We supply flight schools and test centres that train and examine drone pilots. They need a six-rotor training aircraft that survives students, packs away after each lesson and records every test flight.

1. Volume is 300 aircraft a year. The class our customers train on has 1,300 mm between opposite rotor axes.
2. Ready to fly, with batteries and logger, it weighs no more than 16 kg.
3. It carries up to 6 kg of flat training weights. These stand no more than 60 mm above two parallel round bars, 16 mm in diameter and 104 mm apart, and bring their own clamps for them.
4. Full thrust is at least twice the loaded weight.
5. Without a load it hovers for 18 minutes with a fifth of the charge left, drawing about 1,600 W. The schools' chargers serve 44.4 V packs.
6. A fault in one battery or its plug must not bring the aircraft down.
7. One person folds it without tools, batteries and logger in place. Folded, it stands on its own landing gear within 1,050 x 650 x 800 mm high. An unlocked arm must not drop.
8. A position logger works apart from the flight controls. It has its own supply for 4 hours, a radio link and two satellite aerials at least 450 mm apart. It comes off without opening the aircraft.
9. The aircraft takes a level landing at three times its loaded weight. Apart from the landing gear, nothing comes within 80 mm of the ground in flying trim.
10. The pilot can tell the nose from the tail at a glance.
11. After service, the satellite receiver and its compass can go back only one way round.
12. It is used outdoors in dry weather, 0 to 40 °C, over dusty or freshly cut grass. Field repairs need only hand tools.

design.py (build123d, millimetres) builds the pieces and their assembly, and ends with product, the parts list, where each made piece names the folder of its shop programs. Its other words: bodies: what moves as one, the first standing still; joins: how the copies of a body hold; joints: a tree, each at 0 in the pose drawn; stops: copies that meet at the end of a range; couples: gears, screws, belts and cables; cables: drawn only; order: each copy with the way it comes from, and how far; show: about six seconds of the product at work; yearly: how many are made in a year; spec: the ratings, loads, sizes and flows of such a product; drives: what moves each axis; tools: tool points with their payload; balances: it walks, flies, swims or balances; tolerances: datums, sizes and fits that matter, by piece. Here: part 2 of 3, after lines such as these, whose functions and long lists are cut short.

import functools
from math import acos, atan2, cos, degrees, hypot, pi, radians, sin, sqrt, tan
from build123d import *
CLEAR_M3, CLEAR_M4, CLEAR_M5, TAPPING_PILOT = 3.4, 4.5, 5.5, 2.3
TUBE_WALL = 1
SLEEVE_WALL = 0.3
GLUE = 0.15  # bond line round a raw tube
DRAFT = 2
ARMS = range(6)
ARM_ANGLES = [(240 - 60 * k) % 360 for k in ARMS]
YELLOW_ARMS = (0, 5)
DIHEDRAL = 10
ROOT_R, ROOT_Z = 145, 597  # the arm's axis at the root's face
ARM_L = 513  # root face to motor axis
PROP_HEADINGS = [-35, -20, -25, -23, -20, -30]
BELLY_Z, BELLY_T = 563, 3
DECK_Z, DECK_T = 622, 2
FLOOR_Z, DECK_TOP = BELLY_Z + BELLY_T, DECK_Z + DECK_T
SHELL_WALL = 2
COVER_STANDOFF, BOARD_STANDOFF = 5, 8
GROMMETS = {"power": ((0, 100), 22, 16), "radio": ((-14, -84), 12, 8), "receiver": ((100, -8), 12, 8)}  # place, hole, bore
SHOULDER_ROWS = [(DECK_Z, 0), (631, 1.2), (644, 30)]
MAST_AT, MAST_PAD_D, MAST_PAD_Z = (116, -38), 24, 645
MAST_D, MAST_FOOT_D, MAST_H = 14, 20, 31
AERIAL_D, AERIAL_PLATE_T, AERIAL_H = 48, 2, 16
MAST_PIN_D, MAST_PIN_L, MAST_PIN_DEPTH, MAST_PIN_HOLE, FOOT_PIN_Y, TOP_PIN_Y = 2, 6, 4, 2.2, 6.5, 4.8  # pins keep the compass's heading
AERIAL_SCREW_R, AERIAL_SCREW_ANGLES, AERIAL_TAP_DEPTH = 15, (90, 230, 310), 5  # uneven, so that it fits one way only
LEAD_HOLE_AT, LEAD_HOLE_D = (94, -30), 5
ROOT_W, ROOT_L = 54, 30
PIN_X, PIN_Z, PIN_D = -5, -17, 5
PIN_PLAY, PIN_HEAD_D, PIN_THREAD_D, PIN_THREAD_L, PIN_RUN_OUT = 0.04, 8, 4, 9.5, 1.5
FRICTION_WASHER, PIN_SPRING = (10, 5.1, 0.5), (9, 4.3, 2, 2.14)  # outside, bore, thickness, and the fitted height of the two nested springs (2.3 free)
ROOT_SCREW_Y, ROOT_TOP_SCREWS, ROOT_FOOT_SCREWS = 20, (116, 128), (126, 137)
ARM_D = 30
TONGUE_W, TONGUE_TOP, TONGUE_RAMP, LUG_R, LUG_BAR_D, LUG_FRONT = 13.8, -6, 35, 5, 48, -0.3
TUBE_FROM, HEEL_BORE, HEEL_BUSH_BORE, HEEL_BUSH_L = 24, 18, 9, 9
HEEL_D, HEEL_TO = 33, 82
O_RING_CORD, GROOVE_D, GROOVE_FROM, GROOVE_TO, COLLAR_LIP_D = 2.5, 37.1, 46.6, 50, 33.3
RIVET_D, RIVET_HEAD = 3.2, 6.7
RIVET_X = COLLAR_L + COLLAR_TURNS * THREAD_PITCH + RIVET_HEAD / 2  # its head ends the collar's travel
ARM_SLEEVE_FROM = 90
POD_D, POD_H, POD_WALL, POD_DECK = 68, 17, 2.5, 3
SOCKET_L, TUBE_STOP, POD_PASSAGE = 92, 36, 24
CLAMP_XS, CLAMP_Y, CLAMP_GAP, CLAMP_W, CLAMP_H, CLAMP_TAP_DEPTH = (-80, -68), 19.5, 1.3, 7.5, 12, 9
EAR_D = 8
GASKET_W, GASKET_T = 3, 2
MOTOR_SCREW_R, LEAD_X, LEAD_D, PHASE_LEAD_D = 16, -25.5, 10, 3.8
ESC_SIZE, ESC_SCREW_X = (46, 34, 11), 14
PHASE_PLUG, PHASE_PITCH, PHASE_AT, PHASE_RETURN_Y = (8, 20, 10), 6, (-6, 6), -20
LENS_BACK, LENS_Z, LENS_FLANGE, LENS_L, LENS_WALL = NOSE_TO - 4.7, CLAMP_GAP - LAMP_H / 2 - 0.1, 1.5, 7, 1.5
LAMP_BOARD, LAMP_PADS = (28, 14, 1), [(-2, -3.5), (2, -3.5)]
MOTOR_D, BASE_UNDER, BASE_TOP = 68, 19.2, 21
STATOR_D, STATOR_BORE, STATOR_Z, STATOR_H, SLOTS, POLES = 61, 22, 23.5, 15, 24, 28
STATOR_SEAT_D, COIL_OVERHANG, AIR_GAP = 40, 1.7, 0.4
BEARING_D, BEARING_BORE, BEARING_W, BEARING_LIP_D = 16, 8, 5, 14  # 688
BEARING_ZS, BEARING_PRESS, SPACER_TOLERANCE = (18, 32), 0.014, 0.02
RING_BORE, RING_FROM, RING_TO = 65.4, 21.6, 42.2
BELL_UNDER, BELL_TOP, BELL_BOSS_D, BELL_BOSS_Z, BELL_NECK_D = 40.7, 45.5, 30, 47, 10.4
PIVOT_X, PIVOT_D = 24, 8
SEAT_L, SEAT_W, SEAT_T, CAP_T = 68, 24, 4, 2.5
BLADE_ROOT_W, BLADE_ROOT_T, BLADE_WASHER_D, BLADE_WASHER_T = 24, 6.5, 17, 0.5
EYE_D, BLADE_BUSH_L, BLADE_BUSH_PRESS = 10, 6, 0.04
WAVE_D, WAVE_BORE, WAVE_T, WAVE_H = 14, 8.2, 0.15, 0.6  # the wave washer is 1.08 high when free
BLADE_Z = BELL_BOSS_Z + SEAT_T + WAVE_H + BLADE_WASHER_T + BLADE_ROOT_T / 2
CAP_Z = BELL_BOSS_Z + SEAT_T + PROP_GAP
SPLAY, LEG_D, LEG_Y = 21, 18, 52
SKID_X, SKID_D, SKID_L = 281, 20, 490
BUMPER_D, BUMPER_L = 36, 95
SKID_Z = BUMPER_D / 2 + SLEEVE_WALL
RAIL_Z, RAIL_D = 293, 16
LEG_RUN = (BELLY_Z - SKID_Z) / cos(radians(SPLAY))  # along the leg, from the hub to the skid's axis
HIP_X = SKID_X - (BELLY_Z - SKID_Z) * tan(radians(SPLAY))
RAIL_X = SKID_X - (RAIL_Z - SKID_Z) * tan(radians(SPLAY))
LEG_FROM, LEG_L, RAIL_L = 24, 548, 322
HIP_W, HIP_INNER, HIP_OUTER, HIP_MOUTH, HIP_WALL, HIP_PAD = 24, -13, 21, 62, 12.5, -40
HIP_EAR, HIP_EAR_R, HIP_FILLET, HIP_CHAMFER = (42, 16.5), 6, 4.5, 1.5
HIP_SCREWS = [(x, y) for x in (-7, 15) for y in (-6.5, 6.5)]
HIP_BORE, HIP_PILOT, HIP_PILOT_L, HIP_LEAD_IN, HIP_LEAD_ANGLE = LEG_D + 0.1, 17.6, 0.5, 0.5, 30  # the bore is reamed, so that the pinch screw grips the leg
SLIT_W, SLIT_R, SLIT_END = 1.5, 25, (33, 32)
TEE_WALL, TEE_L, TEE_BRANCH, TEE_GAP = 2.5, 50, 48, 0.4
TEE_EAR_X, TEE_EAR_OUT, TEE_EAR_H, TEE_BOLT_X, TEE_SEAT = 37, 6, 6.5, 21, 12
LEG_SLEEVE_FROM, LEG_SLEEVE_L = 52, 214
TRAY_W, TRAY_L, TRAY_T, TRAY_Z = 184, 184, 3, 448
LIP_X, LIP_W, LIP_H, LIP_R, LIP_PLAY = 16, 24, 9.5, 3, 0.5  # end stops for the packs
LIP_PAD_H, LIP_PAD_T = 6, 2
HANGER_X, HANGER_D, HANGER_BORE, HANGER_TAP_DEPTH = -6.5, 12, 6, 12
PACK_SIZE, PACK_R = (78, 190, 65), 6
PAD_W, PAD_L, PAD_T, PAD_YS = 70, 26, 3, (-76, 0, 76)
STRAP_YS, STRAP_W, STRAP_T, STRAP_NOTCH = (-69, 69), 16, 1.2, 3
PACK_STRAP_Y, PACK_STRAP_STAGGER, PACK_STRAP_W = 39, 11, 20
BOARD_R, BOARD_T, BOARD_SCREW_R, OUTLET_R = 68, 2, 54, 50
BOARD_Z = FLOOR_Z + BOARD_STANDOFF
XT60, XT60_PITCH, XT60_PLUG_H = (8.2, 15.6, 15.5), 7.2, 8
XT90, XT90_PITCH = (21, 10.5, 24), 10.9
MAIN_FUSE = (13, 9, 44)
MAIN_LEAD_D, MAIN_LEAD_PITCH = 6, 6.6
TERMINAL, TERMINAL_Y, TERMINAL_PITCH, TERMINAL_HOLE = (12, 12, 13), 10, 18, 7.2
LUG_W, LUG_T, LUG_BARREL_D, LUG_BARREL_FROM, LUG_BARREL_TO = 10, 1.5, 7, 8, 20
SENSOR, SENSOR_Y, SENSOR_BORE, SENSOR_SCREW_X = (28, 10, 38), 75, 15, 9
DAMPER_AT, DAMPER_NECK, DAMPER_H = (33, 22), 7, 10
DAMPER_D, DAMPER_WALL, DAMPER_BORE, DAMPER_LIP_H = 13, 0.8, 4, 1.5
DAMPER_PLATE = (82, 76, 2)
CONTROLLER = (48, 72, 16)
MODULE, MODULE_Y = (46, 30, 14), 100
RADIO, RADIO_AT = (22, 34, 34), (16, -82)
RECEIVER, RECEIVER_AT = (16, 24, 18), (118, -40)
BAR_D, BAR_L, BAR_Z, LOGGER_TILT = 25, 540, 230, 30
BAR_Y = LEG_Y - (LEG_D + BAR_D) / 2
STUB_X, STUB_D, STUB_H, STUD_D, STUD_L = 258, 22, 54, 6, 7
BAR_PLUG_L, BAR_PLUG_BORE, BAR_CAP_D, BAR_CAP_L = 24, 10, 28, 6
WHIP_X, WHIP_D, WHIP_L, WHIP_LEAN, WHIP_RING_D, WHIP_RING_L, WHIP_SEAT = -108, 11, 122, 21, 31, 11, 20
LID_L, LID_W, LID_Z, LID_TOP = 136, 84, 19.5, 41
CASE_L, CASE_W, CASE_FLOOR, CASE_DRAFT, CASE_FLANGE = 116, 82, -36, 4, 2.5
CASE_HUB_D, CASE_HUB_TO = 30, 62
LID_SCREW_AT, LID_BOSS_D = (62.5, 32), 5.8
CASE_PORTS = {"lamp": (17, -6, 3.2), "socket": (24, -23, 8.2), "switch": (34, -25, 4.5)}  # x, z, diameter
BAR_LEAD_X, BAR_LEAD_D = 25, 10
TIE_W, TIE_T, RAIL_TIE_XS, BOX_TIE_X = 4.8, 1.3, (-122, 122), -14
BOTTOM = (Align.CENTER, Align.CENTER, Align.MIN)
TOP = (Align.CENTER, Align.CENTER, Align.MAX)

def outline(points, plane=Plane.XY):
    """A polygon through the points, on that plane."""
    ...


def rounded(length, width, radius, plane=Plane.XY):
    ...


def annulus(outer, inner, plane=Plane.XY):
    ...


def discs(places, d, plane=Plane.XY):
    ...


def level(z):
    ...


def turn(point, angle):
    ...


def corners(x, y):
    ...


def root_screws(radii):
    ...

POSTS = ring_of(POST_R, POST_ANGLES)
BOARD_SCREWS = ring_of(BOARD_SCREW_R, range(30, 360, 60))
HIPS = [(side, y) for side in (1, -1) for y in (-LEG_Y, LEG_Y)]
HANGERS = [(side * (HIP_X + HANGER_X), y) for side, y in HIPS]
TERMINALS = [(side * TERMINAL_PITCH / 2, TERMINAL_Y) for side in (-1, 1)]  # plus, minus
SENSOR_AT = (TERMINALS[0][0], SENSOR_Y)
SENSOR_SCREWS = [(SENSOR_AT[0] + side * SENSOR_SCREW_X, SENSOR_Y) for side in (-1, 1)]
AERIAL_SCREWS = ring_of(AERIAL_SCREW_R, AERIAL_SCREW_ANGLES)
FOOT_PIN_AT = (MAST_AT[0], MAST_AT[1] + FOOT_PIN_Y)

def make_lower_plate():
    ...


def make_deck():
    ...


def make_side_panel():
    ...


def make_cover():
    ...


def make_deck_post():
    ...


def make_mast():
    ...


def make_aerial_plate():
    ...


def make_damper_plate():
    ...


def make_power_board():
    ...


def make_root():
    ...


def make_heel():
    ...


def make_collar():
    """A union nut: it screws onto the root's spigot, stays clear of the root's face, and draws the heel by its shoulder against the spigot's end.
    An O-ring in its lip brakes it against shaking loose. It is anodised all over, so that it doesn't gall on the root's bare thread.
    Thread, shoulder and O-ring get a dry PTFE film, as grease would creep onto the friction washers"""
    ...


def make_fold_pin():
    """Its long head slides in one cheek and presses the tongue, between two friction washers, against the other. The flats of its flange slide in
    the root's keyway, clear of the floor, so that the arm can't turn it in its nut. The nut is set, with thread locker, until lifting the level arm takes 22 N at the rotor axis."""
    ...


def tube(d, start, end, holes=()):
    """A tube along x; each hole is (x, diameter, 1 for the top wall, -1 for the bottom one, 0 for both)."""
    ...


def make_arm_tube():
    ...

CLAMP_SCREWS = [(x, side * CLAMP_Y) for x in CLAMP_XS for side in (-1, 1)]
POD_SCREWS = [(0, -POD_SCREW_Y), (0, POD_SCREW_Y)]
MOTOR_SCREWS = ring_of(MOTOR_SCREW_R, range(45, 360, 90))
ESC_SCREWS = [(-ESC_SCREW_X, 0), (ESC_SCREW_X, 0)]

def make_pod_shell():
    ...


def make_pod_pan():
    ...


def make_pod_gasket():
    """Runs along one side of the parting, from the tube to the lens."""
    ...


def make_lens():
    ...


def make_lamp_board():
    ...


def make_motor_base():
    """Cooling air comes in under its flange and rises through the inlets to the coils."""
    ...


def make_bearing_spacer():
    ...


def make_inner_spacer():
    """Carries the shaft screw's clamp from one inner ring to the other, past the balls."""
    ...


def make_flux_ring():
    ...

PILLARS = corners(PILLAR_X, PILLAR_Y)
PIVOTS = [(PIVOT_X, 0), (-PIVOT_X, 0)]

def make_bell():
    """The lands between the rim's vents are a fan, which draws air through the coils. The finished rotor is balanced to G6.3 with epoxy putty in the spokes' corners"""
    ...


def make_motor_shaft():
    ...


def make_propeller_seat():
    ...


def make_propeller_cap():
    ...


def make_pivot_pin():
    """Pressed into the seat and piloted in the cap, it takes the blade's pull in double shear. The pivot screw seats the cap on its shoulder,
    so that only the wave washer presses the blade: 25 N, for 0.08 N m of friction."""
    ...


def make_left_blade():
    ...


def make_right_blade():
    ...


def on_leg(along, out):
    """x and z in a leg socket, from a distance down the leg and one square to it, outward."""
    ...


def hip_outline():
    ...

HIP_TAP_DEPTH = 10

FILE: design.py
def make_leg_socket():
    mouth, down = on_leg(HIP_MOUTH, 0), on_leg(1, 0)
    with BuildPart() as socket:
        extrude(hip_outline(), amount=HIP_W / 2, both=True)
        chamfer([e for face in socket.faces().filter_by(Plane.XZ) for e in face.edges()], HIP_CHAMFER)
        bore = Plane(origin=(mouth[0], 0, mouth[1]), z_dir=(-down[0], 0, -down[1]))
        with Locations(bore):
            Cylinder(HIP_BORE / 2, HIP_MOUTH - LEG_FROM, align=BOTTOM, mode=Mode.SUBTRACT)
            Cone(HIP_BORE / 2 + HIP_LEAD_IN, HIP_BORE / 2, HIP_LEAD_IN / tan(radians(HIP_LEAD_ANGLE)), align=BOTTOM, mode=Mode.SUBTRACT)
        with Locations(bore.offset(HIP_MOUTH - LEG_FROM)):  # the drilled hole runs on past the reamer's ledge, on which the leg stands
            Cylinder(HIP_PILOT / 2, HIP_PILOT_L, align=BOTTOM, mode=Mode.SUBTRACT)
        with Locations(bore.offset(HIP_MOUTH - LEG_FROM + HIP_PILOT_L)):
            Cone(HIP_PILOT / 2, 0, 0.3 * HIP_PILOT, align=BOTTOM, mode=Mode.SUBTRACT)
        with BuildSketch(Plane.XZ):
            SlotCenterPoint(on_leg(SLIT_END[0] + SLIT_R, SLIT_END[1]), on_leg(*SLIT_END), 2 * SLIT_R)
        extrude(amount=SLIT_W / 2, both=True, mode=Mode.SUBTRACT)
        extrude(discs([on_leg(*HIP_EAR)], CLEAR_M4, Plane.XZ), amount=HIP_W, mode=Mode.SUBTRACT)
        extrude(discs([on_leg(*HIP_EAR)], 4, Plane.XZ), amount=-HIP_W, mode=Mode.SUBTRACT)
        extrude(discs(HIP_SCREWS, 4), amount=-HIP_TAP_DEPTH, mode=Mode.SUBTRACT)
        extrude(discs([(HANGER_X, 0)], 5, level(HIP_PAD)), amount=HANGER_TAP_DEPTH, mode=Mode.SUBTRACT)
    return socket.part


LEG_TUBE = (LEG_D, LEG_FROM, LEG_FROM + LEG_L, [(LEG_RUN - TEE_BOLT_X, CLEAR_M3, 0)])
RAIL_TUBE = (RAIL_D, -RAIL_L / 2, RAIL_L / 2, [(side * (RAIL_X - TEE_BOLT_X), CLEAR_M3, 0) for side in (-1, 1)])
SKID_TUBE = (SKID_D, -SKID_L / 2, SKID_L / 2, [(side * LEG_Y, CLEAR_M3, 0) for side in (-1, 1)])


def make_leg():
    return tube(*LEG_TUBE)


def make_rail():
    return tube(*RAIL_TUBE)


def make_skid():
    return tube(*SKID_TUBE)


def tee_bolts(branch):
    return [(-TEE_EAR_X, -branch / 2 - TEE_EAR_OUT), (-TEE_EAR_X, branch / 2 + TEE_EAR_OUT), (-TEE_BOLT_X, 0)]


def half_round(d, start, end, angle, lean=0):
    """Half section of a half cylinder on z = 0 whose axis lies at that angle from x."""
    return outline([turn(p, angle) for p in ((start, 0), (end, 0), (end - lean, d / 2), (start + lean, d / 2))]), Axis((0, 0, 0), (*turn((1, 0), angle), 0))


def tee_room(main, branch, angle):
    with BuildPart() as room:
        revolve(*half_round(main, -TEE_L, TEE_L, angle), 180)
        revolve(*half_round(branch, -TEE_BRANCH - 5, 0, 0), 180)
    return room.part


def tee_half(main, branch, angle):
    """Half of a clamp that holds a branch tube (along -x) to a main tube (at that angle from x), lying on its parting."""
    sleeves = []
    for d, start, end, way in ((main, -TEE_L / 2, TEE_L / 2, angle), (branch, -TEE_BRANCH, 0, 0)):
        with BuildPart() as sleeve:
            revolve(*half_round(d + 2 * TEE_WALL, start, end, way), 180)
            extrude(outline([turn(p, way) for p in ((start, -d), (end, -d), (end, d), (start, d))]), amount=d, taper=DRAFT, mode=Mode.INTERSECT)
        sleeves.append(sleeve.part)
    with BuildPart() as tee:
        add(sleeves)
        with BuildSketch():
            with Locations((-TEE_EAR_X, 0)):
                SlotCenterToCenter(branch + 2 * TEE_EAR_OUT, EAR_D + 0.5, rotation=90)
        extrude(amount=TEE_EAR_H, taper=DRAFT)
        extrude(discs([(-TEE_BOLT_X, 0)], EAR_D + 0.5), amount=TEE_SEAT, taper=DRAFT)
        add(tee_room(main, branch, angle), mode=Mode.SUBTRACT)
        for place, d in zip(tee_bolts(branch), (CLEAR_M3, TAPPING_PILOT, CLEAR_M3)):  # one ear passes a screw, the other takes one
            extrude(discs([place], d), amount=main, mode=Mode.SUBTRACT)
        split(bisect_by=level(TEE_GAP / 2))
    return tee.part


SKID_TEE, RAIL_TEE, RAIL_TEE_MATE = (SKID_D, LEG_D, 90), (LEG_D, RAIL_D, 90 + SPLAY), (LEG_D, RAIL_D, 90 - SPLAY)


def make_skid_tee():
    with BuildPart() as tee:
        add(tee_half(*SKID_TEE))
        with Locations((0, 0, SKID_D / 2 - 1.5)):  # a peg locates the skid
            Cone(1.4, 1.6, 2, align=BOTTOM)
    return tee.part


def make_rail_tee():
    return tee_half(*RAIL_TEE)


def make_rail_tee_mate():
    return tee_half(*RAIL_TEE_MATE)


def make_bumper():
    with BuildPart() as bumper:
        extrude(annulus(BUMPER_D, SKID_D, Plane.YZ), amount=BUMPER_L)
    return bumper.part


HANGER_L = BELLY_Z + HIP_PAD - TRAY_Z - TRAY_T


def make_tray_hanger():
    """A plain spacer: a steel screw runs through the tray and through it into the leg socket."""
    with BuildPart() as hanger:
        extrude(annulus(HANGER_D, HANGER_BORE), amount=HANGER_L)
        chamfer(hanger.edges().filter_by(GeomType.CIRCLE).group_by(SortBy.RADIUS)[-1], 0.5)
    return hanger.part


LIP_FROM = PACK_SIZE[1] / 2 + LIP_PLAY + LIP_PAD_T - LIP_R  # where the bends begin


def tray_outline(lip=0):
    """The tray's flat; its four lips run so far past the start of their bends."""
    with BuildSketch() as sketch:
        RectangleRounded(TRAY_W, TRAY_L, 6)
        with GridLocations(2 * LIP_X, 1, 2, 1):
            Rectangle(LIP_W, 2 * (LIP_FROM + lip))
        with Locations(*[(side * TRAY_W / 2, y) for side in (-1, 1) for y in STRAP_YS]):
            RectangleRounded(2 * STRAP_NOTCH, STRAP_W + 4, 1, mode=Mode.SUBTRACT)
        with Locations(*corners((PACK_SIZE[0] + STRAP_NOTCH) / 2, PACK_STRAP_Y)):  # slots for each pack's own straps
            RectangleRounded(STRAP_NOTCH, 2 * PACK_STRAP_STAGGER + PACK_STRAP_W + 4, 1, mode=Mode.SUBTRACT)
        with GridLocations(TRAY_W / 2 + 38, 1, 2, 1):  # lightening windows
            RectangleRounded(30, 72, 8, mode=Mode.SUBTRACT)
        with GridLocations(1, 2 * PACK_STRAP_Y, 1, 2):
            RectangleRounded(52, 44, 8, mode=Mode.SUBTRACT)
        with Locations(*HANGERS):
            Circle(CLEAR_M5 / 2, mode=Mode.SUBTRACT)
    return sketch.sketch


def lip_section(x, end, up):
    """A lip at one end of the tray (1 or -1), bent up (1) or down (-1)."""
    plane = Plane(origin=(x, end * LIP_FROM, TRAY_T / 2 + up * (TRAY_T / 2 + LIP_R)), x_dir=(0, end, 0), z_dir=(end * up, 0, 0))
    with BuildSketch(plane) as sketch:
        add(annulus(2 * (LIP_R + TRAY_T), 2 * LIP_R))
        Rectangle(LIP_H, LIP_H, align=(Align.MIN, Align.MAX), mode=Mode.INTERSECT)
        with Locations((LIP_R, 0)):
            Rectangle(TRAY_T, LIP_H - LIP_R, align=(Align.MIN, Align.MIN))
    return sketch.sketch


def make_tray():
    with BuildPart() as tray:
        extrude(tray_outline(), amount=TRAY_T)
        for end in (-1, 1):
            for up in (-1, 1):
                extrude(lip_section(-up * LIP_X, end, up), amount=LIP_W / 2, both=True)
    return tray.part


def make_pack_pad():
    with BuildPart() as pad:
        extrude(rounded(PAD_W, PAD_L, 6), amount=PAD_T)
    return pad.part


# ---------------------------------------------------------------- flight logger

BAR_TUBE = (BAR_D, -BAR_L / 2, BAR_L / 2, [(-STUB_X, STUD_D + 0.5, 1), (STUB_X, STUD_D + 0.5, 1), (WHIP_X, STUD_D + 0.5, -1), (BAR_LEAD_X, BAR_LEAD_D, 1)])


def make_logger_bar():
    return tube(*BAR_TUBE)


BAR_PLUG_D = BAR_D - 2 * TUBE_WALL - 2 * GLUE
BAR_PLUG_OUTSIDE = [(-BAR_PLUG_L, BAR_PLUG_D / 2 - 0.8), (0.8 - BAR_PLUG_L, BAR_PLUG_D / 2), (0, BAR_PLUG_D / 2), (0, BAR_CAP_D / 2), (BAR_CAP_L - 2, BAR_CAP_D / 2), (BAR_CAP_L, BAR_CAP_D / 2 - 2)]


def make_bar_plug():
    with BuildPart() as plug:
        revolve(outline([*BAR_PLUG_OUTSIDE, (BAR_CAP_L, 0), (-3, 0), (-3, BAR_PLUG_BORE / 2), (-BAR_PLUG_L, BAR_PLUG_BORE / 2)]), Axis.X)
        extrude(discs([(STUB_X - BAR_L / 2, 0)], STUD_D), amount=BAR_D, mode=Mode.SUBTRACT)
    return plug.part


WHIP_RING_BORE = BAR_D + 2 * GLUE


def whip_ring_outline():
    """The ring, drawn out toward -x into a flat seat."""
    corner = (-WHIP_SEAT, WHIP_D / 2)
    x, y = turn((WHIP_RING_D / 2, 0), degrees(atan2(corner[1], corner[0]) - acos(WHIP_RING_D / 2 / hypot(*corner))))
    with BuildSketch() as sketch:
        Circle(WHIP_RING_D / 2)
        Polygon((x, y), corner, (corner[0], -corner[1]), (x, -y), align=None)
    return sketch.sketch


def make_whip_ring():
    with BuildPart() as ring:
        extrude(Plane(origin=(0, 0, 0), x_dir=(0, 0, 1), z_dir=(1, 0, 0)) * whip_ring_outline(), amount=WHIP_RING_L / 2, both=True)
        extrude(discs([(0, 0)], WHIP_RING_BORE, Plane.YZ), amount=WHIP_RING_L, both=True, mode=Mode.SUBTRACT)
        extrude(discs([(0, 0)], STUD_D), amount=-WHIP_SEAT, mode=Mode.SUBTRACT)
    return ring.part


LID_SCREWS = corners(*LID_SCREW_AT)


def case_body(wall=0):
    with BuildPart() as body:
        extrude(rounded(CASE_L - 2 * wall, CASE_W - 2 * wall, 8 - wall, level(LID_Z)), amount=CASE_FLOOR + wall - LID_Z, taper=CASE_DRAFT)
        fillet(body.edges().group_by(Axis.Z)[0], 3 - wall)
    return body.part


@functools.cache
def logger_case_moulding():
    with BuildPart() as case:
        add(case_body())
        extrude(rounded(LID_L, LID_W, 5, level(LID_Z)), amount=-CASE_FLANGE)
        for side in (-1, 1):  # hubs for the bar
            extrude(discs([(0, 0)], CASE_HUB_D + 0.4, Plane(origin=(side * (CASE_L / 2 - 4), 0, 0), z_dir=(side, 0, 0))), amount=CASE_HUB_TO - CASE_L / 2 + 4, taper=DRAFT)
        add(case_body(SHELL_WALL), mode=Mode.SUBTRACT)
        extrude(discs([(0, 0)], WHIP_RING_BORE, Plane.YZ), amount=LID_L, both=True, mode=Mode.SUBTRACT)
        extrude(discs(LID_SCREWS, 3.2, level(LID_Z)), amount=-CASE_FLANGE, mode=Mode.SUBTRACT)
    return case.part


def port(name):
    """The outside of the case's front wall at one of its holes."""
    x, z, _ = CASE_PORTS[name]
    return Plane(origin=(x, (LID_Z - z) * tan(radians(CASE_DRAFT)) - CASE_W / 2, z), x_dir=(1, 0, 0), z_dir=(0, -cos(radians(CASE_DRAFT)), -sin(radians(CASE_DRAFT))))


def make_logger_case():
    with BuildPart() as case:
        add(logger_case_moulding())
        for name, (_, _, d) in CASE_PORTS.items():
            extrude(discs([(0, 0)], d, port(name)), amount=SHELL_WALL + 1, both=True, mode=Mode.SUBTRACT)
    return case.part


def lid_body(wall=0):
    with BuildPart() as body:
        extrude(rounded(LID_L - 2 * wall, LID_W - 2 * wall, 5 - wall, level(LID_Z)), amount=LID_TOP - wall - LID_Z, taper=DRAFT)
        fillet(body.edges().group_by(Axis.Z)[-1], 3 - wall)
    return body.part


def lid_vents():
    with BuildSketch(level(LID_TOP - SHELL_WALL)) as sketch:
        with Locations((2, -32)):
            with GridLocations(7, 1, 9, 1):
                SlotOverall(10, 3, rotation=90)
        with Locations((42, 2)):
            with GridLocations(1, 8, 1, 5):
                SlotOverall(20, 3)
    return sketch.sketch


def make_logger_lid():
    with BuildPart() as lid:
        add(lid_body())
        add(lid_body(SHELL_WALL), mode=Mode.SUBTRACT)
        with BuildSketch(level(LID_Z)):  # screw bosses, joined to the end walls
            with Locations(*[Pos(x, y) * Rot(0, 0, 90 - 90 * x / abs(x)) for x, y in LID_SCREWS]):
                Circle(LID_BOSS_D / 2)
                Rectangle(LID_L / 2 - LID_SCREW_AT[0] - 1.2, LID_BOSS_D, align=(Align.MIN, Align.CENTER))
        extrude(amount=LID_TOP - LID_Z - SHELL_WALL + 0.2, taper=-0.6)
        extrude(discs(LID_SCREWS, TAPPING_PILOT, level(LID_Z)), amount=LID_TOP - LID_Z - 3, taper=0.6, mode=Mode.SUBTRACT)
        extrude(lid_vents(), amount=SHELL_WALL, mode=Mode.SUBTRACT)
    return lid.part


# ---------------------------------------------------------------- bought parts

SCREW_HEADS = {3: (5.5, 2.5, 5.7, 1.65, 2), 4: (7, 3, 7.6, 2.2, 2.5), 5: (8.5, 4, 9.5, 2.75, 3)}  # cap head and its key; button head, its height and its key


@functools.cache
def cap_screw(d, length):
    """ISO 4762"""
    head, key = SCREW_HEADS[d][:2]
    with BuildPart() as screw:
        revolve(outline([(0, -length), (0.38 * d, -length), (d / 2, 0.12 * d - length), (d / 2, 0), (head / 2, 0), (head / 2, 0.9 * d), (0.45 * head, d), (0, d)], Plane.XZ), Axis.Z)
        with BuildSketch(level(d)):
            RegularPolygon(key / 2, 6, major_radius=False)
        extrude(amount=-0.55 * d, mode=Mode.SUBTRACT)
    return screw.part


@functools.cache
def button_screw(d, length):
    """ISO 7380"""
    head, high, key = SCREW_HEADS[d][2:]
    with BuildPart() as screw:
        revolve(outline([(0, -length), (0.38 * d, -length), (d / 2, 0.12 * d - length), (d / 2, 0), (head / 2, 0), (head / 2, 0.15 * high),
                         (0.43 * head, 0.5 * high), (0.23 * head, high), (0, high)], Plane.XZ), Axis.Z)
        with BuildSketch(level(high)):
            RegularPolygon(key / 2, 6, major_radius=False)
        extrude(amount=-0.6 * high, mode=Mode.SUBTRACT)
    return screw.part


@functools.cache
def tapping_screw(length):
    with BuildPart() as screw:
        revolve(outline([(0, -length), (0.3, -length), (1.45, 2.3 - length), (1.45, 0), (2.75, 0), (2.75, 1.4), (1.8, 2.4), (0, 2.4)], Plane.XZ), Axis.Z)
    return screw.part


def lock_nut(d, flats, hexagon, height):
    """ISO 10511, or ISO 7040 for the fold pin"""
    with BuildPart() as nut:
        with BuildSketch():
            RegularPolygon(flats / 2, 6, major_radius=False)
        extrude(amount=hexagon)
        Cylinder(flats / 2 - 0.25, height, align=BOTTOM)
        Cylinder(d / 2, height, align=BOTTOM, mode=Mode.SUBTRACT)
    return nut.part


def make_rivet():
    """As set, through the heel and the tube."""
    r, grip = RIVET_D / 2, (HEEL_D - ARM_D) / 2 + TUBE_WALL
    with BuildPart() as rivet:
        revolve(outline([(1, 0.4), (1, 1.3), (2.1, 1.1), (RIVET_HEAD / 2, 0.45), (RIVET_HEAD / 2, 0), (r, 0), (r, -grip), (2.3, -grip - 1.2), (r, -grip - 4.4),
                         (0, -grip - 4.4), (0, 0.4)], Plane.XZ), Axis.Z)
    return rivet.part


def make_o_ring():
    with BuildPart() as o_ring:
        Torus((HEEL_D + O_RING_CORD) / 2, O_RING_CORD / 2)
    return o_ring.part


def make_pin_spring():
    outer, bore, thick, high = PIN_SPRING
    with BuildPart() as spring:
        revolve(outline([(outer / 2, 0), (outer / 2, thick), (bore / 2 + 0.5, high), (bore / 2, high), (bore / 2, high - thick), (outer / 2 - 0.5, 0)], Plane.XZ), Axis.Z)
    return spring.part


def make_wave_washer():
    rise = (WAVE_H - WAVE_T) / 2
    rims = [Edge.make_spline([(*turn((d / 2, 0), a), rise * (1 + cos(radians(3 * a)))) for a in range(0, 360, 10)], periodic=True) for d in (WAVE_BORE, WAVE_D)]
    with BuildPart() as washer:
        extrude(Face.make_surface_from_curves(*rims), amount=WAVE_T, dir=(0, 0, 1))
    return washer.part


def ring(outer, inner, length, plane=Plane.XY):
    with BuildPart() as piece:
        extrude(annulus(outer, inner, plane), amount=length)
    return piece.part


def bearing_ring(outer, inner, seat):
    with BuildPart() as race:
        extrude(annulus(outer, inner), amount=BEARING_W)
        chamfer(race.edges().filter_by(GeomType.CIRCLE).filter_by(lambda e: abs(e.radius - seat / 2) < 0.01), 0.2)
    return race.part


def sleeve(d, length):
    """A wrap of tape along x, which marks the nose for the pilot; its turns are drawn as one skin"""
    return ring(d + 2 * SLEEVE_WALL, d, length, Plane.YZ)


def standoff(length, stud=0):
    with BuildPart() as piece:
        with BuildSketch():
            RegularPolygon(2.75, 6, major_radius=False, rotation=30)
        extrude(amount=length)
        extrude(discs([(0, 0)], 3, level(length)), amount=-3.5 if stud else -length, mode=Mode.SUBTRACT)
        if stud:
            Cylinder(1.5, stud, align=TOP)
    return piece.part


def grommet(hole, bore, panel=BELLY_T):
    r, lip = hole / 2, hole / 2 + 2.5
    with BuildPart() as piece:
        revolve(outline([(bore / 2, -2), (r - 0.5, -2), (r + 0.9, -0.5), (r + 0.9, 0), (r, 0), (r, panel), (lip, panel), (lip - 1, panel + 2), (bore / 2, panel + 2)], Plane.XZ), Axis.Z)
    return piece.part


def make_damper():
    """A hollow ball between two grooved necks. Its thin wall bends, and keeps the rotors' shaking from the flight controller."""
    r, lip, top, bore = DAMPER_NECK / 2, DAMPER_NECK / 2 + 1.2, DAMPER_H + DAMPER_PLATE[2], DAMPER_BORE / 2
    foot, low, high, head = -DECK_T - DAMPER_LIP_H, DAMPER_LIP_H, DAMPER_H - DAMPER_LIP_H, top + DAMPER_LIP_H
    with BuildPart() as damper:
        with BuildSketch(Plane.XZ):
            with BuildLine():
                lower = Polyline((bore, low + DAMPER_WALL), (bore, foot), (r, foot), (lip, -DECK_T), (r, -DECK_T), (r, 0), (lip, 0), (r, low))
                upper = Polyline((r, high), (lip, DAMPER_H), (r, DAMPER_H), (r, top), (lip, top), (r, head), (bore, head), (bore, high - DAMPER_WALL))
                ThreePointArc(lower @ 1, (DAMPER_D / 2, DAMPER_H / 2), upper @ 0)
                ThreePointArc(upper @ 1, (DAMPER_D / 2 - DAMPER_WALL, DAMPER_H / 2), lower @ 0)
            make_face()
        revolve(axis=Axis.Z)
    return damper.part


def make_stator():
    with BuildPart() as stator:
        with BuildSketch(level(STATOR_Z)):
            Circle(STATOR_D / 2)
            Circle(STATOR_D / 2 - 1.3, mode=Mode.SUBTRACT)
            with PolarLocations(STATOR_D / 2, SLOTS, start_angle=180 / SLOTS):
                Rectangle(4, 1.6, mode=Mode.SUBTRACT)
            with PolarLocations((STATOR_D + STATOR_SEAT_D) / 4 - 0.5, SLOTS):
                Rectangle((STATOR_D - STATOR_SEAT_D) / 2, 2.4)
            add(annulus(STATOR_SEAT_D, STATOR_BORE))
        extrude(amount=STATOR_H)
        with BuildSketch(level(STATOR_Z - COIL_OVERHANG)):  # coils
            with PolarLocations(24.7, SLOTS):
                Rectangle(8, 4.9)
        extrude(amount=STATOR_H + 2 * COIL_OVERHANG)
    return stator.part


def make_magnet_ring():
    outer, inner = RING_BORE - 0.04, STATOR_D + 2 * AIR_GAP
    with BuildPart() as magnets:
        extrude(annulus(outer, inner, level(STATOR_Z)), amount=BELL_UNDER - STATOR_Z)
        with BuildSketch(level(STATOR_Z)):
            with PolarLocations(inner / 2, POLES):
                Rectangle(6, 1.2)
        extrude(amount=STATOR_H, mode=Mode.SUBTRACT)
    return magnets.part


def cased(size, radius, edge=1):
    """A cased module standing on z = 0."""
    with BuildPart() as case:
        extrude(rounded(size[0], size[1], radius), amount=size[2])
        chamfer(case.edges().group_by(Axis.Z)[-1], edge)
    return case.part


PHASE_SOCKET = Pos(*PHASE_AT, ESC_SIZE[2] + PHASE_PLUG[0] / 2) * Rot(0, 90, 0)  # on the speed controller's back


def make_speed_controller():
    with BuildPart() as esc:
        add(cased(ESC_SIZE, 4))
        add(PHASE_SOCKET * connector(PHASE_PLUG, PHASE_PITCH, False, 3.5, 3))
        extrude(discs(ESC_SCREWS, 3), amount=5, mode=Mode.SUBTRACT)
    return esc.part


def make_flight_controller():
    with BuildPart() as unit:
        add(cased(CONTROLLER, 5, 2))
        with Locations(*[(side * CONTROLLER[0] / 2, y, 7) for side in (-1, 1) for y in MOTOR_PORT_YS]):
            Box(3, 8, 5, mode=Mode.SUBTRACT)
    return unit.part


def make_radio():
    with BuildPart() as radio:
        add(cased(RADIO, 3))
        with BuildSketch(Plane.XZ.offset(-RADIO[1] / 2)):
            with Locations((0, 10)):
                Circle(3.2)
        extrude(amount=-100)
    return radio.part


def make_receiver():
    with BuildPart() as receiver:
        add(cased(RECEIVER, 2))
        with BuildLine() as wire:  # wire aerial
            Spline((RECEIVER[0] / 2 - 1, 0, 4), (42, 0, -6), (68, 0, 24), tangents=[(1, 0, -0.3), (0.3, 0, 1)])
        sweep(discs([(0, 0)], 1.2, Plane(wire.line @ 0, z_dir=wire.line % 0)), wire.line)
    return receiver.part


def make_satellite_aerial():
    r = AERIAL_D / 2
    with BuildPart() as aerial:
        with BuildSketch(Plane.XZ):
            with BuildLine():
                Polyline((0, AERIAL_H), (0, 2.5), (4.5, 2.5), (4.5, 0), (r - 5, 0), (r, 5), (r, 9))
                ThreePointArc((r, 9), (r / 2, AERIAL_H - 1.7), (0, AERIAL_H))
            make_face()
        revolve(axis=Axis.Z)
        extrude(discs(AERIAL_SCREWS, 3), amount=AERIAL_TAP_DEPTH, mode=Mode.SUBTRACT)
    return aerial.part


def connector(size, pitch, male, pin, poles=2):
    """One half of a power plug, its mating face on z = 0; the chamfered side keys it."""
    (wide, long), high = sorted(size[:2]), size[2]
    with BuildPart() as half:
        extrude(outline([(-wide / 2, -long / 2), (wide / 2, -long / 2), (wide / 2, long / 2 - 2.5), (wide / 2 - 2.5, long / 2), (2.5 - wide / 2, long / 2), (-wide / 2, long / 2 - 2.5)]),
                amount=high if male else -high)
        extrude(discs([(0, (k - (poles - 1) / 2) * pitch) for k in range(poles)], pin), amount=-7, mode=Mode.ADD if male else Mode.SUBTRACT)
    return half.part


def make_arm_socket():
    with BuildPart() as socket:
        add(connector(XT60, XT60_PITCH, False, 3.5))
        extrude(discs([(0, -XT60_PITCH / 2), (0, XT60_PITCH / 2)], 4.3, level(-XT60[2])), amount=-BOARD_T - 1)  # solder pins
    return socket.part


def make_terminal():
    with BuildPart() as terminal:
        add(cased(TERMINAL, 1, 0.5))
        Cylinder(TERMINAL_HOLE / 2 - 0.1, BOARD_T + 1, align=TOP)
        extrude(discs([(0, 0)], 5, level(TERMINAL[2])), amount=-10, mode=Mode.SUBTRACT)
    return terminal.part


def make_lug():
    """Its palm lies on z = 0, and its barrel points to +y."""
    with BuildPart() as lug:
        with BuildSketch():
            SlotCenterPoint((0, LUG_BARREL_FROM / 4), (0, 0), LUG_W)
            Circle(5.3 / 2, mode=Mode.SUBTRACT)
        extrude(amount=LUG_T)
        extrude(discs([(0, LUG_BARREL_D / 2)], LUG_BARREL_D, Plane.XZ.offset(-LUG_BARREL_FROM)), amount=LUG_BARREL_FROM - LUG_BARREL_TO)
    return lug.part


LUG_Z = BOARD_Z + BOARD_T + TERMINAL[2] + LUG_T  # two lugs lie back to back on each terminal


def make_current_sensor():
    with BuildPart() as sensor:
        add(cased(SENSOR, 2))
        extrude(discs([(0, LUG_Z - FLOOR_Z)], SENSOR_BORE, Plane.XZ), amount=SENSOR[1], both=True, mode=Mode.SUBTRACT)
        extrude(discs([(-SENSOR_SCREW_X, 0), (SENSOR_SCREW_X, 0)], 3), amount=6, mode=Mode.SUBTRACT)
    return sensor.part


def make_pack():
    width, length, height = PACK_SIZE
    with BuildPart() as pack:
        extrude(rounded(width, height, PACK_R, Plane.XZ), amount=length / 2, both=True)
        fillet(pack.edges().filter_by(Plane.XZ), 3)
    return pack.part


def make_lip_pad():
    with BuildPart() as pad:
        extrude(rounded(LIP_W, LIP_PAD_H, 1, Plane.XZ), amount=LIP_PAD_T / 2, both=True)
    return pad.part


def make_pack_guard():
    with BuildPart() as guard:
        extrude(rounded(55, 51, 17, Plane.XZ), amount=2)
    return guard.part


def loop(edges, thickness, width):
    """A band drawn tight round the edges, which lie in the XY plane."""
    with BuildSketch() as inside:
        make_hull(edges)
    with BuildPart() as band:
        with BuildSketch():
            offset(inside.sketch, amount=thickness)
            add(inside.sketch, mode=Mode.SUBTRACT)
        extrude(amount=width / 2, both=True)
    return band.part


def circle_at(x, y, r):
    return Pos(x, y) * Edge.make_circle(r)


def make_strap():
    reach = TRAY_T / 2 + PAD_T + PACK_SIZE[2] - PACK_R
    edge = [Edge.make_line((x, -TRAY_T / 2), (x, TRAY_T / 2)) for x in (STRAP_NOTCH - TRAY_W / 2, TRAY_W / 2 - STRAP_NOTCH)]
    return loop([*edge, *[circle_at(x, y, PACK_R) for x, y in corners(PACK_SIZE[0] / 2 - PACK_R, reach)]], STRAP_T, STRAP_W)


def make_pack_strap():
    """Round one pack and, through two slots, round the tray."""
    x, y = PACK_SIZE[0] / 2, TRAY_T / 2 + PAD_T + PACK_SIZE[2] - PACK_R
    with BuildPart() as strap:
        with BuildSketch():
            for grown, mode in ((STRAP_T, Mode.ADD), (0, Mode.SUBTRACT)):
                with Locations((0, -TRAY_T / 2 - grown)):
                    Rectangle(2 * (x + grown), y + grown, align=(Align.CENTER, Align.MIN), mode=mode)
                with Locations((0, y + PACK_R + grown)):
                    RectangleRounded(2 * (x + grown), y, PACK_R + grown, align=(Align.CENTER, Align.MAX), mode=mode)
        extrude(amount=PACK_STRAP_W / 2, both=True)
    return strap.part


def tie(edges, head, width=TIE_W):
    with BuildPart() as piece:
        add(loop(edges, TIE_T, width))
        with Locations(head):
            Box(5, width + 2.2, width + 2, align=(Align.MAX, Align.CENTER, Align.CENTER))
    return piece.part


def make_lead_tie():
    """Drawn tight round the four pack leads over their grommet, it takes a pull off the terminals."""
    half = MAIN_LEAD_PITCH / 2
    return tie([circle_at(x, y, MAIN_LEAD_D / 2) for x, y in corners(half, half)], (-half - MAIN_LEAD_D / 2 - 0.5, 0, 1), 2.5)


TIE_SKEW = (90 - SPLAY) / 2


def make_leg_tie():
    stretch, slip = 1 / cos(radians(TIE_SKEW)), TIE_W / 2 * tan(radians(TIE_SKEW))
    sections = [Pos(x, side * slip) * Edge.make_ellipse(d / 2, stretch * d / 2) for x, d in ((0, BAR_D), (LEG_Y - BAR_Y, LEG_D)) for side in (-1, 1)]
    return tie(sections, (-BAR_D / 2 - 0.5, 0))


def make_rail_tie():
    return tie([circle_at(0, 0, BAR_D / 2), circle_at(LEG_Y - BAR_Y, RAIL_Z - BAR_Z, RAIL_D / 2)], (-BAR_D / 2 - 0.5, 0))


def make_box_tie():
    lid = corners(LID_W / 2 - (LID_TOP - LID_Z) * tan(radians(DRAFT)) - 2.9, LID_TOP - 3)[:2]
    foot = corners(CASE_W / 2 - (LID_Z - CASE_FLOOR) * tan(radians(CASE_DRAFT)) - 2.8, -CASE_FLOOR - 3)[2:]
    rim = [Edge.make_line((x, LID_Z - CASE_FLANGE), (x, LID_Z)) for x in (-LID_W / 2, LID_W / 2)]
    rail = circle_at(*turn((LEG_Y - BAR_Y, RAIL_Z - BAR_Z), -LOGGER_TILT), RAIL_D / 2)
    return tie([*rim, rail, *[circle_at(x, y, 3) for x, y in lid + foot]], (-LID_W / 2 - 0.2, LID_Z + 10))


def make_skid_plug():
    r = SKID_D / 2
    with BuildPart() as plug:
        with BuildSketch():
            with BuildLine():
                Polyline((6, 0), (0, 0), (0, r - 3), (-12, r - 3), (-12, r - TUBE_WALL - GLUE), (0, r - TUBE_WALL - GLUE), (0, r), (1.5, r))
                ThreePointArc((1.5, r), (4.9, r / 2), (6, 0))
            make_face()
        revolve(axis=Axis.X)
    return plug.part


def make_stub_aerial():
    with BuildPart() as aerial:
        Cylinder(STUB_D / 2, STUB_H, align=BOTTOM)
        fillet(aerial.edges().sort_by(Axis.Z)[-1], 2)
        Cylinder(STUD_D / 2, STUD_L, align=TOP)
    return aerial.part


def make_whip():
    with BuildPart() as whip:
        Cylinder(STUD_D / 2, STUD_L, align=BOTTOM)
        Cylinder(WHIP_D / 2 - 0.5, 6, align=TOP)
        with Locations(Pos(0, 0, -8) * Rot(0, WHIP_LEAN, 0)):
            Sphere(WHIP_D / 2 + 0.5)
            Cone(WHIP_D / 2, WHIP_D / 2 - 0.5, WHIP_L, align=TOP)
    return whip.part


def make_status_lamp():
    with BuildPart() as lamp:
        revolve(outline([(0, 0), (1.9, 0), (1.9, 1), (1.5, 1), (1.5, 3.7), (1.1, 4.7), (0, 5.2)], Plane.XZ), Axis.Z)
        with GridLocations(2.5, 1, 2, 1):
            Box(0.5, 0.5, 4, align=TOP)
    return lamp.part

def make_charging_socket():
    with BuildPart() as socket:
        revolve(outline([(0, -12), (4, -12), (4, 0), (5.1, 0), (5.1, 1), (4.6, 1.5), (1.95, 1.5), (1.95, -7.5), (0.65, -7.5), (0.65, 0.5), (0, 0.5)], Plane.XZ), Axis.Z)
        with Locations((0, 0, -12), (0, -2.6, -12)):  # solder tags
            Box(1.6, 0.3, 5, align=TOP)
    return socket.part


def make_socket_nut():
    with BuildPart() as nut:
        with BuildSketch():
            RegularPolygon(5, 6, major_radius=False, rotation=30)
            Circle(4, mode=Mode.SUBTRACT)
        extrude(amount=-2)
    return nut.part


def make_logger_switch():
    with BuildPart() as switch:
        Box(5.8, 5.8, 7, align=TOP)
        Box(2.8, 2.8, 4.5, align=BOTTOM)
    return switch.part


# ---------------------------------------------------------------- places

FLIP = Rot(180, 0, 0)
MOTOR_PORT_YS = (-20, 0, 20)
ARM = [Rot(0, 0, a) * Pos(ROOT_R, 0, ROOT_Z) * Rot(0, -DIHEDRAL, 0) for a in ARM_ANGLES]
POD = [at * Pos(ARM_L, 0, 0) for at in ARM]
PHASES = [heading - angle for heading, angle in zip(PROP_HEADINGS, ARM_ANGLES)]
ROTOR = [at * Rot(0, 0, phase) for at, phase in zip(POD, PHASES)]
BLADE = [[at * Rot(0, 0, half) * Pos(PIVOT_X, 0, BLADE_Z) for half in (0, 180)] for at in ROTOR]
PIN = [at * Pos(PIN_X, 0, PIN_Z) * Rot(-90, 0, 0) for at in ARM]
LENS = [at * Pos(LENS_BACK, 0, LENS_Z) * Plane.YZ.location for at in POD]
OUTLET = [Rot(0, 0, a) * Pos(OUTLET_R, 0, BOARD_Z + BOARD_T + XT60[2]) for a in ARM_ANGLES]
HIP = [Pos(side * HIP_X, y, BELLY_Z) * Rot(0, 0, 90 - 90 * side) for side, y in HIPS]
LEG = [at * Rot(0, 90 - SPLAY, 0) for at in HIP]
SKID_TEES = [at * Pos(LEG_RUN, 0, 0) for at in LEG]
RAIL_TEES = [Pos(side * RAIL_X, y, RAIL_Z) * Rot(0, 0, 90 - 90 * side) * Plane.XZ.location for side, y in HIPS]
SKID_ENDS = [Pos(x, 0, SKID_Z) * Rot(0, 0, way) for way in (-90, 90) for x in (SKID_X, -SKID_X)]  # the front pair first
TRAY_MID = TRAY_Z + TRAY_T / 2
PACKS = [Pos(0, 0, TRAY_MID + side * (TRAY_T / 2 + PAD_T + PACK_SIZE[2] / 2)) for side in (1, -1)]
PACK_STRAPS = [Pos(0, end * PACK_STRAP_Y - side * PACK_STRAP_STAGGER, TRAY_MID) * Rot(90 * side, 0, 0) for side in (1, -1) for end in (-1, 1)]
PACK_PLUGS = [Pos(25, 132, 490) * Rot(-90, 0, 0) * Rot(0, 0, -90), Pos(-113, 100, 478) * Rot(0, SPLAY, 0) * Rot(0, 0, 90)]
FUSES = [Pos(16, 160, 531) * Rot(0, 0, -110) * Rot(0, 78, 0), Pos(-68, 101, 536) * Rot(0, 0, -4) * Rot(0, 85, 0)]
LUGS = [[Pos(*p, LUG_Z) * Rot(0, half, 0) for half in (0, 180)] for p in TERMINALS]
ESC = [at * Pos(0, 0, POD_WALL - POD_H) for at in POD]
BALANCE_PLUGS = [Pos(-18, 124, 497) * Rot(-90, 0, 0), Pos(-44, 132, 402) * Rot(0, -25, 0) * FLIP]
LOGGER = Pos(0, BAR_Y, BAR_Z) * Rot(LOGGER_TILT, 0, 0)
TIE_X = SKID_X - (BAR_Z - SKID_Z) * tan(radians(SPLAY))
ACROSS = Plane.YZ.location
CONTROLLER_Z = DECK_TOP + DAMPER_H + DAMPER_PLATE[2]
MAST_TOP = MAST_PAD_Z + MAST_H
TEES = [*[(at, RAIL_D) for at in RAIL_TEES], *[(at, LEG_D) for at in SKID_TEES]]
CROSS_SEAT = Pos(-TEE_BOLT_X, 0, TEE_SEAT)
PORTS = {name: LOGGER * port(name).offset(-SHELL_WALL).location for name in CASE_PORTS}  # on the wall's inside
LOGGER_CELL_Y = 7


if __name__ == "__main__":
    root, heel, collar, pin, arm_tube = make_root(), make_heel(), make_collar(), make_fold_pin(), make_arm_tube()
    friction_washer, pin_spring, pin_nut = ring(*FRICTION_WASHER), make_pin_spring(), lock_nut(PIN_THREAD_D, 7, 4, 6)
    heel_bush, phase_plug = ring(HEEL_BORE, HEEL_BUSH_BORE, HEEL_BUSH_L, Plane.YZ), connector(PHASE_PLUG, PHASE_PITCH, True, 3.5, 3)
    shell, pan, lens, lamp, esc = make_pod_shell(), make_pod_pan(), make_lens(), make_lamp_board(), make_speed_controller()
    base, stator, magnets, flux, bell, shaft = make_motor_base(), make_stator(), make_magnet_ring(), make_flux_ring(), make_bell(), make_motor_shaft()
    outer_ring, inner_ring = bearing_ring(BEARING_D, 10.7, BEARING_D), bearing_ring(10.6, BEARING_BORE, BEARING_BORE)
    spacer, retainer, gasket, lead_bush = make_bearing_spacer(), ring(10, 4.3, 0.8), make_pod_gasket(), ring(LEAD_D, LEAD_D - 1.2, BASE_TOP - POD_H + POD_DECK)
    inner_spacer, rivet, o_ring = make_inner_spacer(), make_rivet(), make_o_ring()
    seat, cap, left_blade, right_blade = make_propeller_seat(), make_propeller_cap(), make_left_blade(), make_right_blade()
    pivot_pin, wave_washer, washer = make_pivot_pin(), make_wave_washer(), ring(BLADE_WASHER_D, PIVOT_D + 0.2, BLADE_WASHER_T)
    blade_bush, mast_pin = ring(EYE_D + BLADE_BUSH_PRESS, PIVOT_D, BLADE_BUSH_L), ring(MAST_PIN_D, MAST_PIN_D - 0.8, MAST_PIN_L)
    terminal, lug, fuse = make_terminal(), make_lug(), cased(MAIN_FUSE, 3)
    panel, post, damper, nut = make_side_panel(), make_deck_post(), make_damper(), lock_nut(3, 5.5, 2.4, 4)
    board_standoff, cover_standoff, small_grommet = standoff(BOARD_STANDOFF), standoff(COVER_STANDOFF, 6), grommet(*GROMMETS["radio"][1:])
    xt60_socket, xt60_plug = make_arm_socket(), connector((*XT60[:2], XT60_PLUG_H), XT60_PITCH, True, 3.5)
    xt90_socket, xt90_plug, balance_plug = connector(XT90, XT90_PITCH, False, 4.5), connector(XT90, XT90_PITCH, True, 4.5), cased((22, 6, 10), 1, 0.5)
    socket, leg, rail, skid, bumper, skid_plug = make_leg_socket(), make_leg(), make_rail(), make_skid(), make_bumper(), make_skid_plug()
    skid_tee, rail_tee, rail_mate, hanger = make_skid_tee(), make_rail_tee(), make_rail_tee_mate(), make_tray_hanger()
    pad, lip_pad, pack, guard, strap, pack_strap = make_pack_pad(), make_lip_pad(), make_pack(), make_pack_guard(), make_strap(), make_pack_strap()
    arm_sleeve, leg_sleeve = sleeve(ARM_D, ARM_L - SOCKET_L - ARM_SLEEVE_FROM - 1), sleeve(LEG_D, LEG_SLEEVE_L)
    skid_sleeve, bumper_sleeve = sleeve(SKID_D, SKID_L / 2 - BUMPER_L - LEG_Y - TEE_L / 2 - 1), sleeve(BUMPER_D, BUMPER_L)
    bar_plug, stub, leg_tie, rail_tie = make_bar_plug(), make_stub_aerial(), make_leg_tie(), make_rail_tie()
    assembly = Compound(children=[
        Pos(0, 0, BELLY_Z) * make_lower_plate(),  # Lower plate-1
        Pos(0, 0, DECK_Z) * make_deck(),  # Deck-1
        Pos() * make_cover(),  # Cover-1
        *[Rot(0, 0, a + 30) * panel for a in ARM_ANGLES],  # Side panel
        *[at * root for at in ARM],  # Root
        *[Pos(*p, DECK_TOP) * button_screw(4, 8) for p in root_screws(ROOT_TOP_SCREWS)],  # Deck screw
        *[Pos(*p, BELLY_Z) * FLIP * button_screw(4, 10) for p in root_screws(ROOT_FOOT_SCREWS)],  # Root screw
        *[Pos(*p, FLOOR_Z) * post for p in POSTS],  # Deck post
        *[Pos(*p, BELLY_Z) * FLIP * cap_screw(3, 10) for p in POSTS],  # Post screw
        *[Pos(*p, DECK_TOP) * cover_standoff for p in POSTS],  # Cover standoff
        *[Pos(*p, DECK_TOP + COVER_STANDOFF + SHELL_WALL) * cap_screw(3, 5) for p in POSTS],  # Cover screw
        Pos(*MAST_AT, MAST_PAD_Z) * make_mast(),  # Mast-1
        Pos(*FOOT_PIN_AT, MAST_PAD_Z + MAST_PIN_DEPTH - MAST_PIN_L) * mast_pin,  # Mast pin-1
        Pos(*MAST_AT, MAST_TOP - MAST_PIN_DEPTH) * Pos(0, TOP_PIN_Y) * mast_pin,  # Mast pin-2
        Pos(*MAST_AT, MAST_TOP) * make_aerial_plate(),  # Aerial plate-1
        Pos(*MAST_AT, MAST_PAD_Z - SHELL_WALL - 1) * ring(12, 4.3, 1),  # Mast washer-1
        Pos(*MAST_AT, MAST_PAD_Z - SHELL_WALL - 1) * FLIP * button_screw(4, 10),  # Mast screw-1
        Pos(*MAST_AT, MAST_TOP + AERIAL_PLATE_T) * button_screw(4, 10),  # Mast screw-2
        Pos(*MAST_AT, MAST_TOP + AERIAL_PLATE_T) * make_satellite_aerial(),  # Satellite aerial-1
        *[Pos(*MAST_AT, MAST_TOP) * Pos(*p) * FLIP * button_screw(3, 6) for p in AERIAL_SCREWS],  # Aerial screw
        Pos(*LEAD_HOLE_AT, SHOULDER_ROWS[-1][0] - SHELL_WALL) * grommet(LEAD_HOLE_D, 3, SHELL_WALL),  # Cover grommet-1
        Pos(0, 0, BOARD_Z) * make_power_board(),  # Power board-1
        *[Pos(*p, FLOOR_Z) * board_standoff for p in BOARD_SCREWS],  # Board standoff
        *[Pos(*p, BELLY_Z) * FLIP * button_screw(3, 6) for p in BOARD_SCREWS],  # Standoff screw
        *[Pos(*p, BOARD_Z + BOARD_T) * button_screw(3, 6) for p in BOARD_SCREWS],  # Board screw
        *[at * xt60_socket for at in OUTLET],  # Arm socket
        *[at * xt60_plug for at in OUTLET],  # Arm plug
        *[Pos(*p, BOARD_Z + BOARD_T) * terminal for p in TERMINALS],  # Main terminal
        *[at * lug for pair in LUGS for at in pair],  # Lead lug
        *[Pos(*p, LUG_Z + LUG_T) * button_screw(5, 10) for p in TERMINALS],  # Terminal screw
        Pos(*SENSOR_AT, FLOOR_Z) * make_current_sensor(),  # Current sensor-1
        *[Pos(*p, BELLY_Z) * FLIP * button_screw(3, 8) for p in SENSOR_SCREWS],  # Sensor screw
        Pos(*GROMMETS["power"][0], BELLY_Z) * grommet(*GROMMETS["power"][1:]),  # Large grommet-1
        Pos(*GROMMETS["power"][0], FLOOR_Z + 3.25) * make_lead_tie(),  # Lead tie-1
        *[Pos(*GROMMETS[name][0], BELLY_Z) * small_grommet for name in ("radio", "receiver")],  # Small grommet
        *[Pos(*p, DECK_TOP) * damper for p in corners(*DAMPER_AT)],  # Damper
        Pos(0, 0, DECK_TOP + DAMPER_H) * make_damper_plate(),  # Damper plate-1
        Pos(0, 0, CONTROLLER_Z) * make_flight_controller(),  # Flight controller-1
        Pos(0, MODULE_Y, DECK_TOP) * cased(MODULE, 3),  # Power module-1
        Pos(0, -MODULE_Y, DECK_TOP) * cased(MODULE, 3),  # Bus hub-1
        Pos(*RADIO_AT, BELLY_Z) * Rot(0, 180, 0) * make_radio(),  # Data radio-1
        Pos(*RECEIVER_AT, BELLY_Z) * FLIP * make_receiver(),  # Receiver-1
        *[at * pin for at in PIN],  # Fold pin
        *[at * end * Pos(0, 0, TONGUE_W / 2) * friction_washer for at in PIN for end in (Pos(), FLIP)],  # Friction washer
        *[at * Pos(0, 0, ROOT_W / 2) * pin_spring for at in PIN],  # Pin spring
        *[at * Pos(0, 0, ROOT_W / 2 + PIN_SPRING[3]) * pin_nut for at in PIN],  # Pin nut
        *[at * heel for at in ARM],  # Heel
        *[at * Pos(TUBE_FROM - HEEL_BUSH_L, 0, 0) * heel_bush for at in ARM],  # Heel bush
        *[at * collar for at in ARM],  # Collar
        *[at * arm_tube for at in ARM],  # Arm tube
        *[at * Pos((GROOVE_FROM + GROOVE_TO) / 2, 0, 0) * ACROSS * o_ring for at in ARM],  # Collar O-ring
        *[at * Pos(RIVET_X, 0, HEEL_D / 2) * rivet for at in ARM],  # Stop rivet
        *[ARM[k] * Pos(ARM_SLEEVE_FROM, 0, 0) * arm_sleeve for k in YELLOW_ARMS],  # Arm sleeve
        *[at * shell for at in POD],  # Pod shell
        *[at * FLIP * pan for at in POD],  # Pod pan
        *[at * Pos(0, 0, GASKET_T / 2) * half * Pos(0, 0, -GASKET_T / 2) * gasket for at in POD for half in (Pos(), FLIP)],  # Pod gasket
        *[at * Pos(*p, CLAMP_H) * cap_screw(3, 20) for at in POD for p in CLAMP_SCREWS],  # Clamp screw
        *[at * FLIP * Pos(*p, POD_H) * cap_screw(3, 25) for at in POD for p in POD_SCREWS],  # Pod screw
        *[at * esc for at in ESC],  # Speed controller
        *[at * PHASE_SOCKET * phase_plug for at in ESC],  # Phase plug
        *[at * FLIP * Pos(*p, POD_H) * button_screw(3, 6) for at in POD for p in ESC_SCREWS],  # Controller screw
        *[LENS[k] * lens for k in YELLOW_ARMS],  # Red lens
        *[LENS[k] * lens for k in ARMS if k not in YELLOW_ARMS],  # Smoked lens
        *[at * Pos(0, 0, -LAMP_BOARD[2]) * lamp for at in LENS],  # Lamp board
        *[at * base for at in POD],  # Motor base
        *[at * Pos(*p, POD_H - POD_DECK) * FLIP * cap_screw(4, 8) for at in POD for p in MOTOR_SCREWS],  # Motor screw
        *[at * Pos(LEAD_X, 0, POD_H - POD_DECK) * lead_bush for at in POD],  # Lead bush
        *[at * stator for at in POD],  # Stator
        *[at * Pos(0, 0, z) * outer_ring for at in POD for z in BEARING_ZS],  # Bearing outer
        *[at * Pos(0, 0, z) * inner_ring for at in POD for z in BEARING_ZS],  # Bearing inner
        *[at * Pos(0, 0, BEARING_ZS[0] + BEARING_W) * spacer for at in POD],  # Bearing spacer
        *[at * Pos(0, 0, BEARING_ZS[0] + BEARING_W) * inner_spacer for at in ROTOR],  # Inner spacer
        *[at * shaft for at in ROTOR],  # Motor shaft
        *[at * Pos(0, 0, BEARING_ZS[0] - 0.8) * retainer for at in ROTOR],  # Shaft washer
        *[at * Pos(0, 0, BEARING_ZS[0] - 0.8) * FLIP * button_screw(4, 8) for at in ROTOR],  # Shaft screw
        *[at * bell for at in ROTOR],  # Bell
        *[at * flux for at in ROTOR],  # Flux ring
        *[at * magnets for at in ROTOR],  # Magnet ring
        *[at * Pos(0, 0, BELL_BOSS_Z) * seat for at in ROTOR],  # Propeller seat
        *[at * Pos(0, 0, CAP_Z) * cap for at in ROTOR],  # Propeller cap
        *[at * Pos(*p, CAP_Z + CAP_T) * button_screw(3, 20) for at in ROTOR for p in PILLARS],  # Propeller screw
        *[at * Pos(*p, BELL_BOSS_Z) * pivot_pin for at in ROTOR for p in PIVOTS],  # Pivot pin
        *[at * Pos(*p, CAP_Z + CAP_T) * button_screw(4, 8) for at in ROTOR for p in PIVOTS],  # Pivot screw
        *[at * Pos(*p, BELL_BOSS_Z + SEAT_T) * wave_washer for at in ROTOR for p in PIVOTS],  # Wave washer
        *[at * end * Pos(0, 0, BLADE_ROOT_T / 2) * washer for pair in BLADE for at in pair for end in (FLIP, Pos())],  # Blade washer
        *[at * Pos(0, 0, -BLADE_BUSH_L / 2) * blade_bush for pair in BLADE for at in pair],  # Blade bush
        *[at * left_blade for pair in BLADE[0::2] for at in pair],  # Left blade
        *[at * right_blade for pair in BLADE[1::2] for at in pair],  # Right blade
        *[at * socket for at in HIP],  # Leg socket
        *[at * Pos(*p, BELLY_T) * button_screw(4, 10) for at in HIP for p in HIP_SCREWS],  # Socket screw
        *[at * Plane.XZ.location * Pos(*on_leg(*HIP_EAR), HIP_W / 2) * cap_screw(4, 22) for at in HIP],  # Pinch screw
        *[at * leg for at in LEG],  # Leg
        *[at * Pos(LEG_RUN - LEG_SLEEVE_FROM - LEG_SLEEVE_L, 0, 0) * leg_sleeve for at in LEG[0::2]],  # Leg sleeve
        *[Pos(0, y, RAIL_Z) * Plane.XZ.location * rail for y in (-LEG_Y, LEG_Y)],  # Rail
        *[at * rail_tee for at in RAIL_TEES],  # Rail tee
        *[at * FLIP * rail_mate for at in RAIL_TEES],  # Rail tee mate
        *[at * half * skid_tee for at in SKID_TEES for half in (Pos(), FLIP)],  # Skid tee
        *[at * half * Pos(*tee_bolts(d)[0], TEE_EAR_H) * tapping_screw(13) for at, d in TEES for half in (Pos(), FLIP)],  # Ear screw
        *[at * CROSS_SEAT * cap_screw(3, 30) for at, _ in TEES],  # Cross bolt
        *[at * FLIP * CROSS_SEAT * nut for at, _ in TEES],  # Cross nut
        *[Pos(side * SKID_X, 0, SKID_Z) * Rot(0, side * (90 - SPLAY), 90) * skid for side in (1, -1)],  # Skid
        *[at * Pos(SKID_L / 2 - BUMPER_L, 0, 0) * bumper for at in SKID_ENDS],  # Bumper
        *[at * Pos(SKID_L / 2, 0, 0) * skid_plug for at in SKID_ENDS],  # Skid plug
        *[at * Pos(LEG_Y + TEE_L / 2 + 0.5, 0, 0) * skid_sleeve for at in SKID_ENDS[:2]],  # Skid sleeve
        *[at * Pos(SKID_L / 2 - BUMPER_L, 0, 0) * bumper_sleeve for at in SKID_ENDS[:2]],  # Bumper sleeve
        *[Pos(*p, TRAY_Z + TRAY_T) * hanger for p in HANGERS],  # Tray hanger
        Pos(0, 0, TRAY_Z) * make_tray(),  # Tray-1
        *[Pos(*p, TRAY_Z) * FLIP * cap_screw(5, 85) for p in HANGERS],  # Tray screw
        *[Pos(0, y, z) * pad for z in (TRAY_Z + TRAY_T, TRAY_Z - PAD_T) for y in PAD_YS],  # Pack pad
        *[Pos(-up * LIP_X, end * (LIP_FROM + LIP_R - LIP_PAD_T / 2), TRAY_MID + up * (TRAY_T / 2 + LIP_H - LIP_PAD_H / 2)) * lip_pad for end in (-1, 1) for up in (1, -1)],  # Lip pad
        *[at * pack for at in PACKS],  # Battery pack
        *[at * Pos(0, -PACK_SIZE[1] / 2, 0) * guard for at in PACKS],  # Pack guard
        *[Pos(0, y, TRAY_MID) * Plane.XZ.location * strap for y in STRAP_YS],  # Strap
        *[at * pack_strap for at in PACK_STRAPS],  # Pack strap
        *[at * xt90_socket for at in PACK_PLUGS],  # Pack socket
        *[at * xt90_plug for at in PACK_PLUGS],  # Pack plug
        *[at * fuse for at in FUSES],  # Main fuse
        *[at * balance_plug for at in BALANCE_PLUGS],  # Balance plug
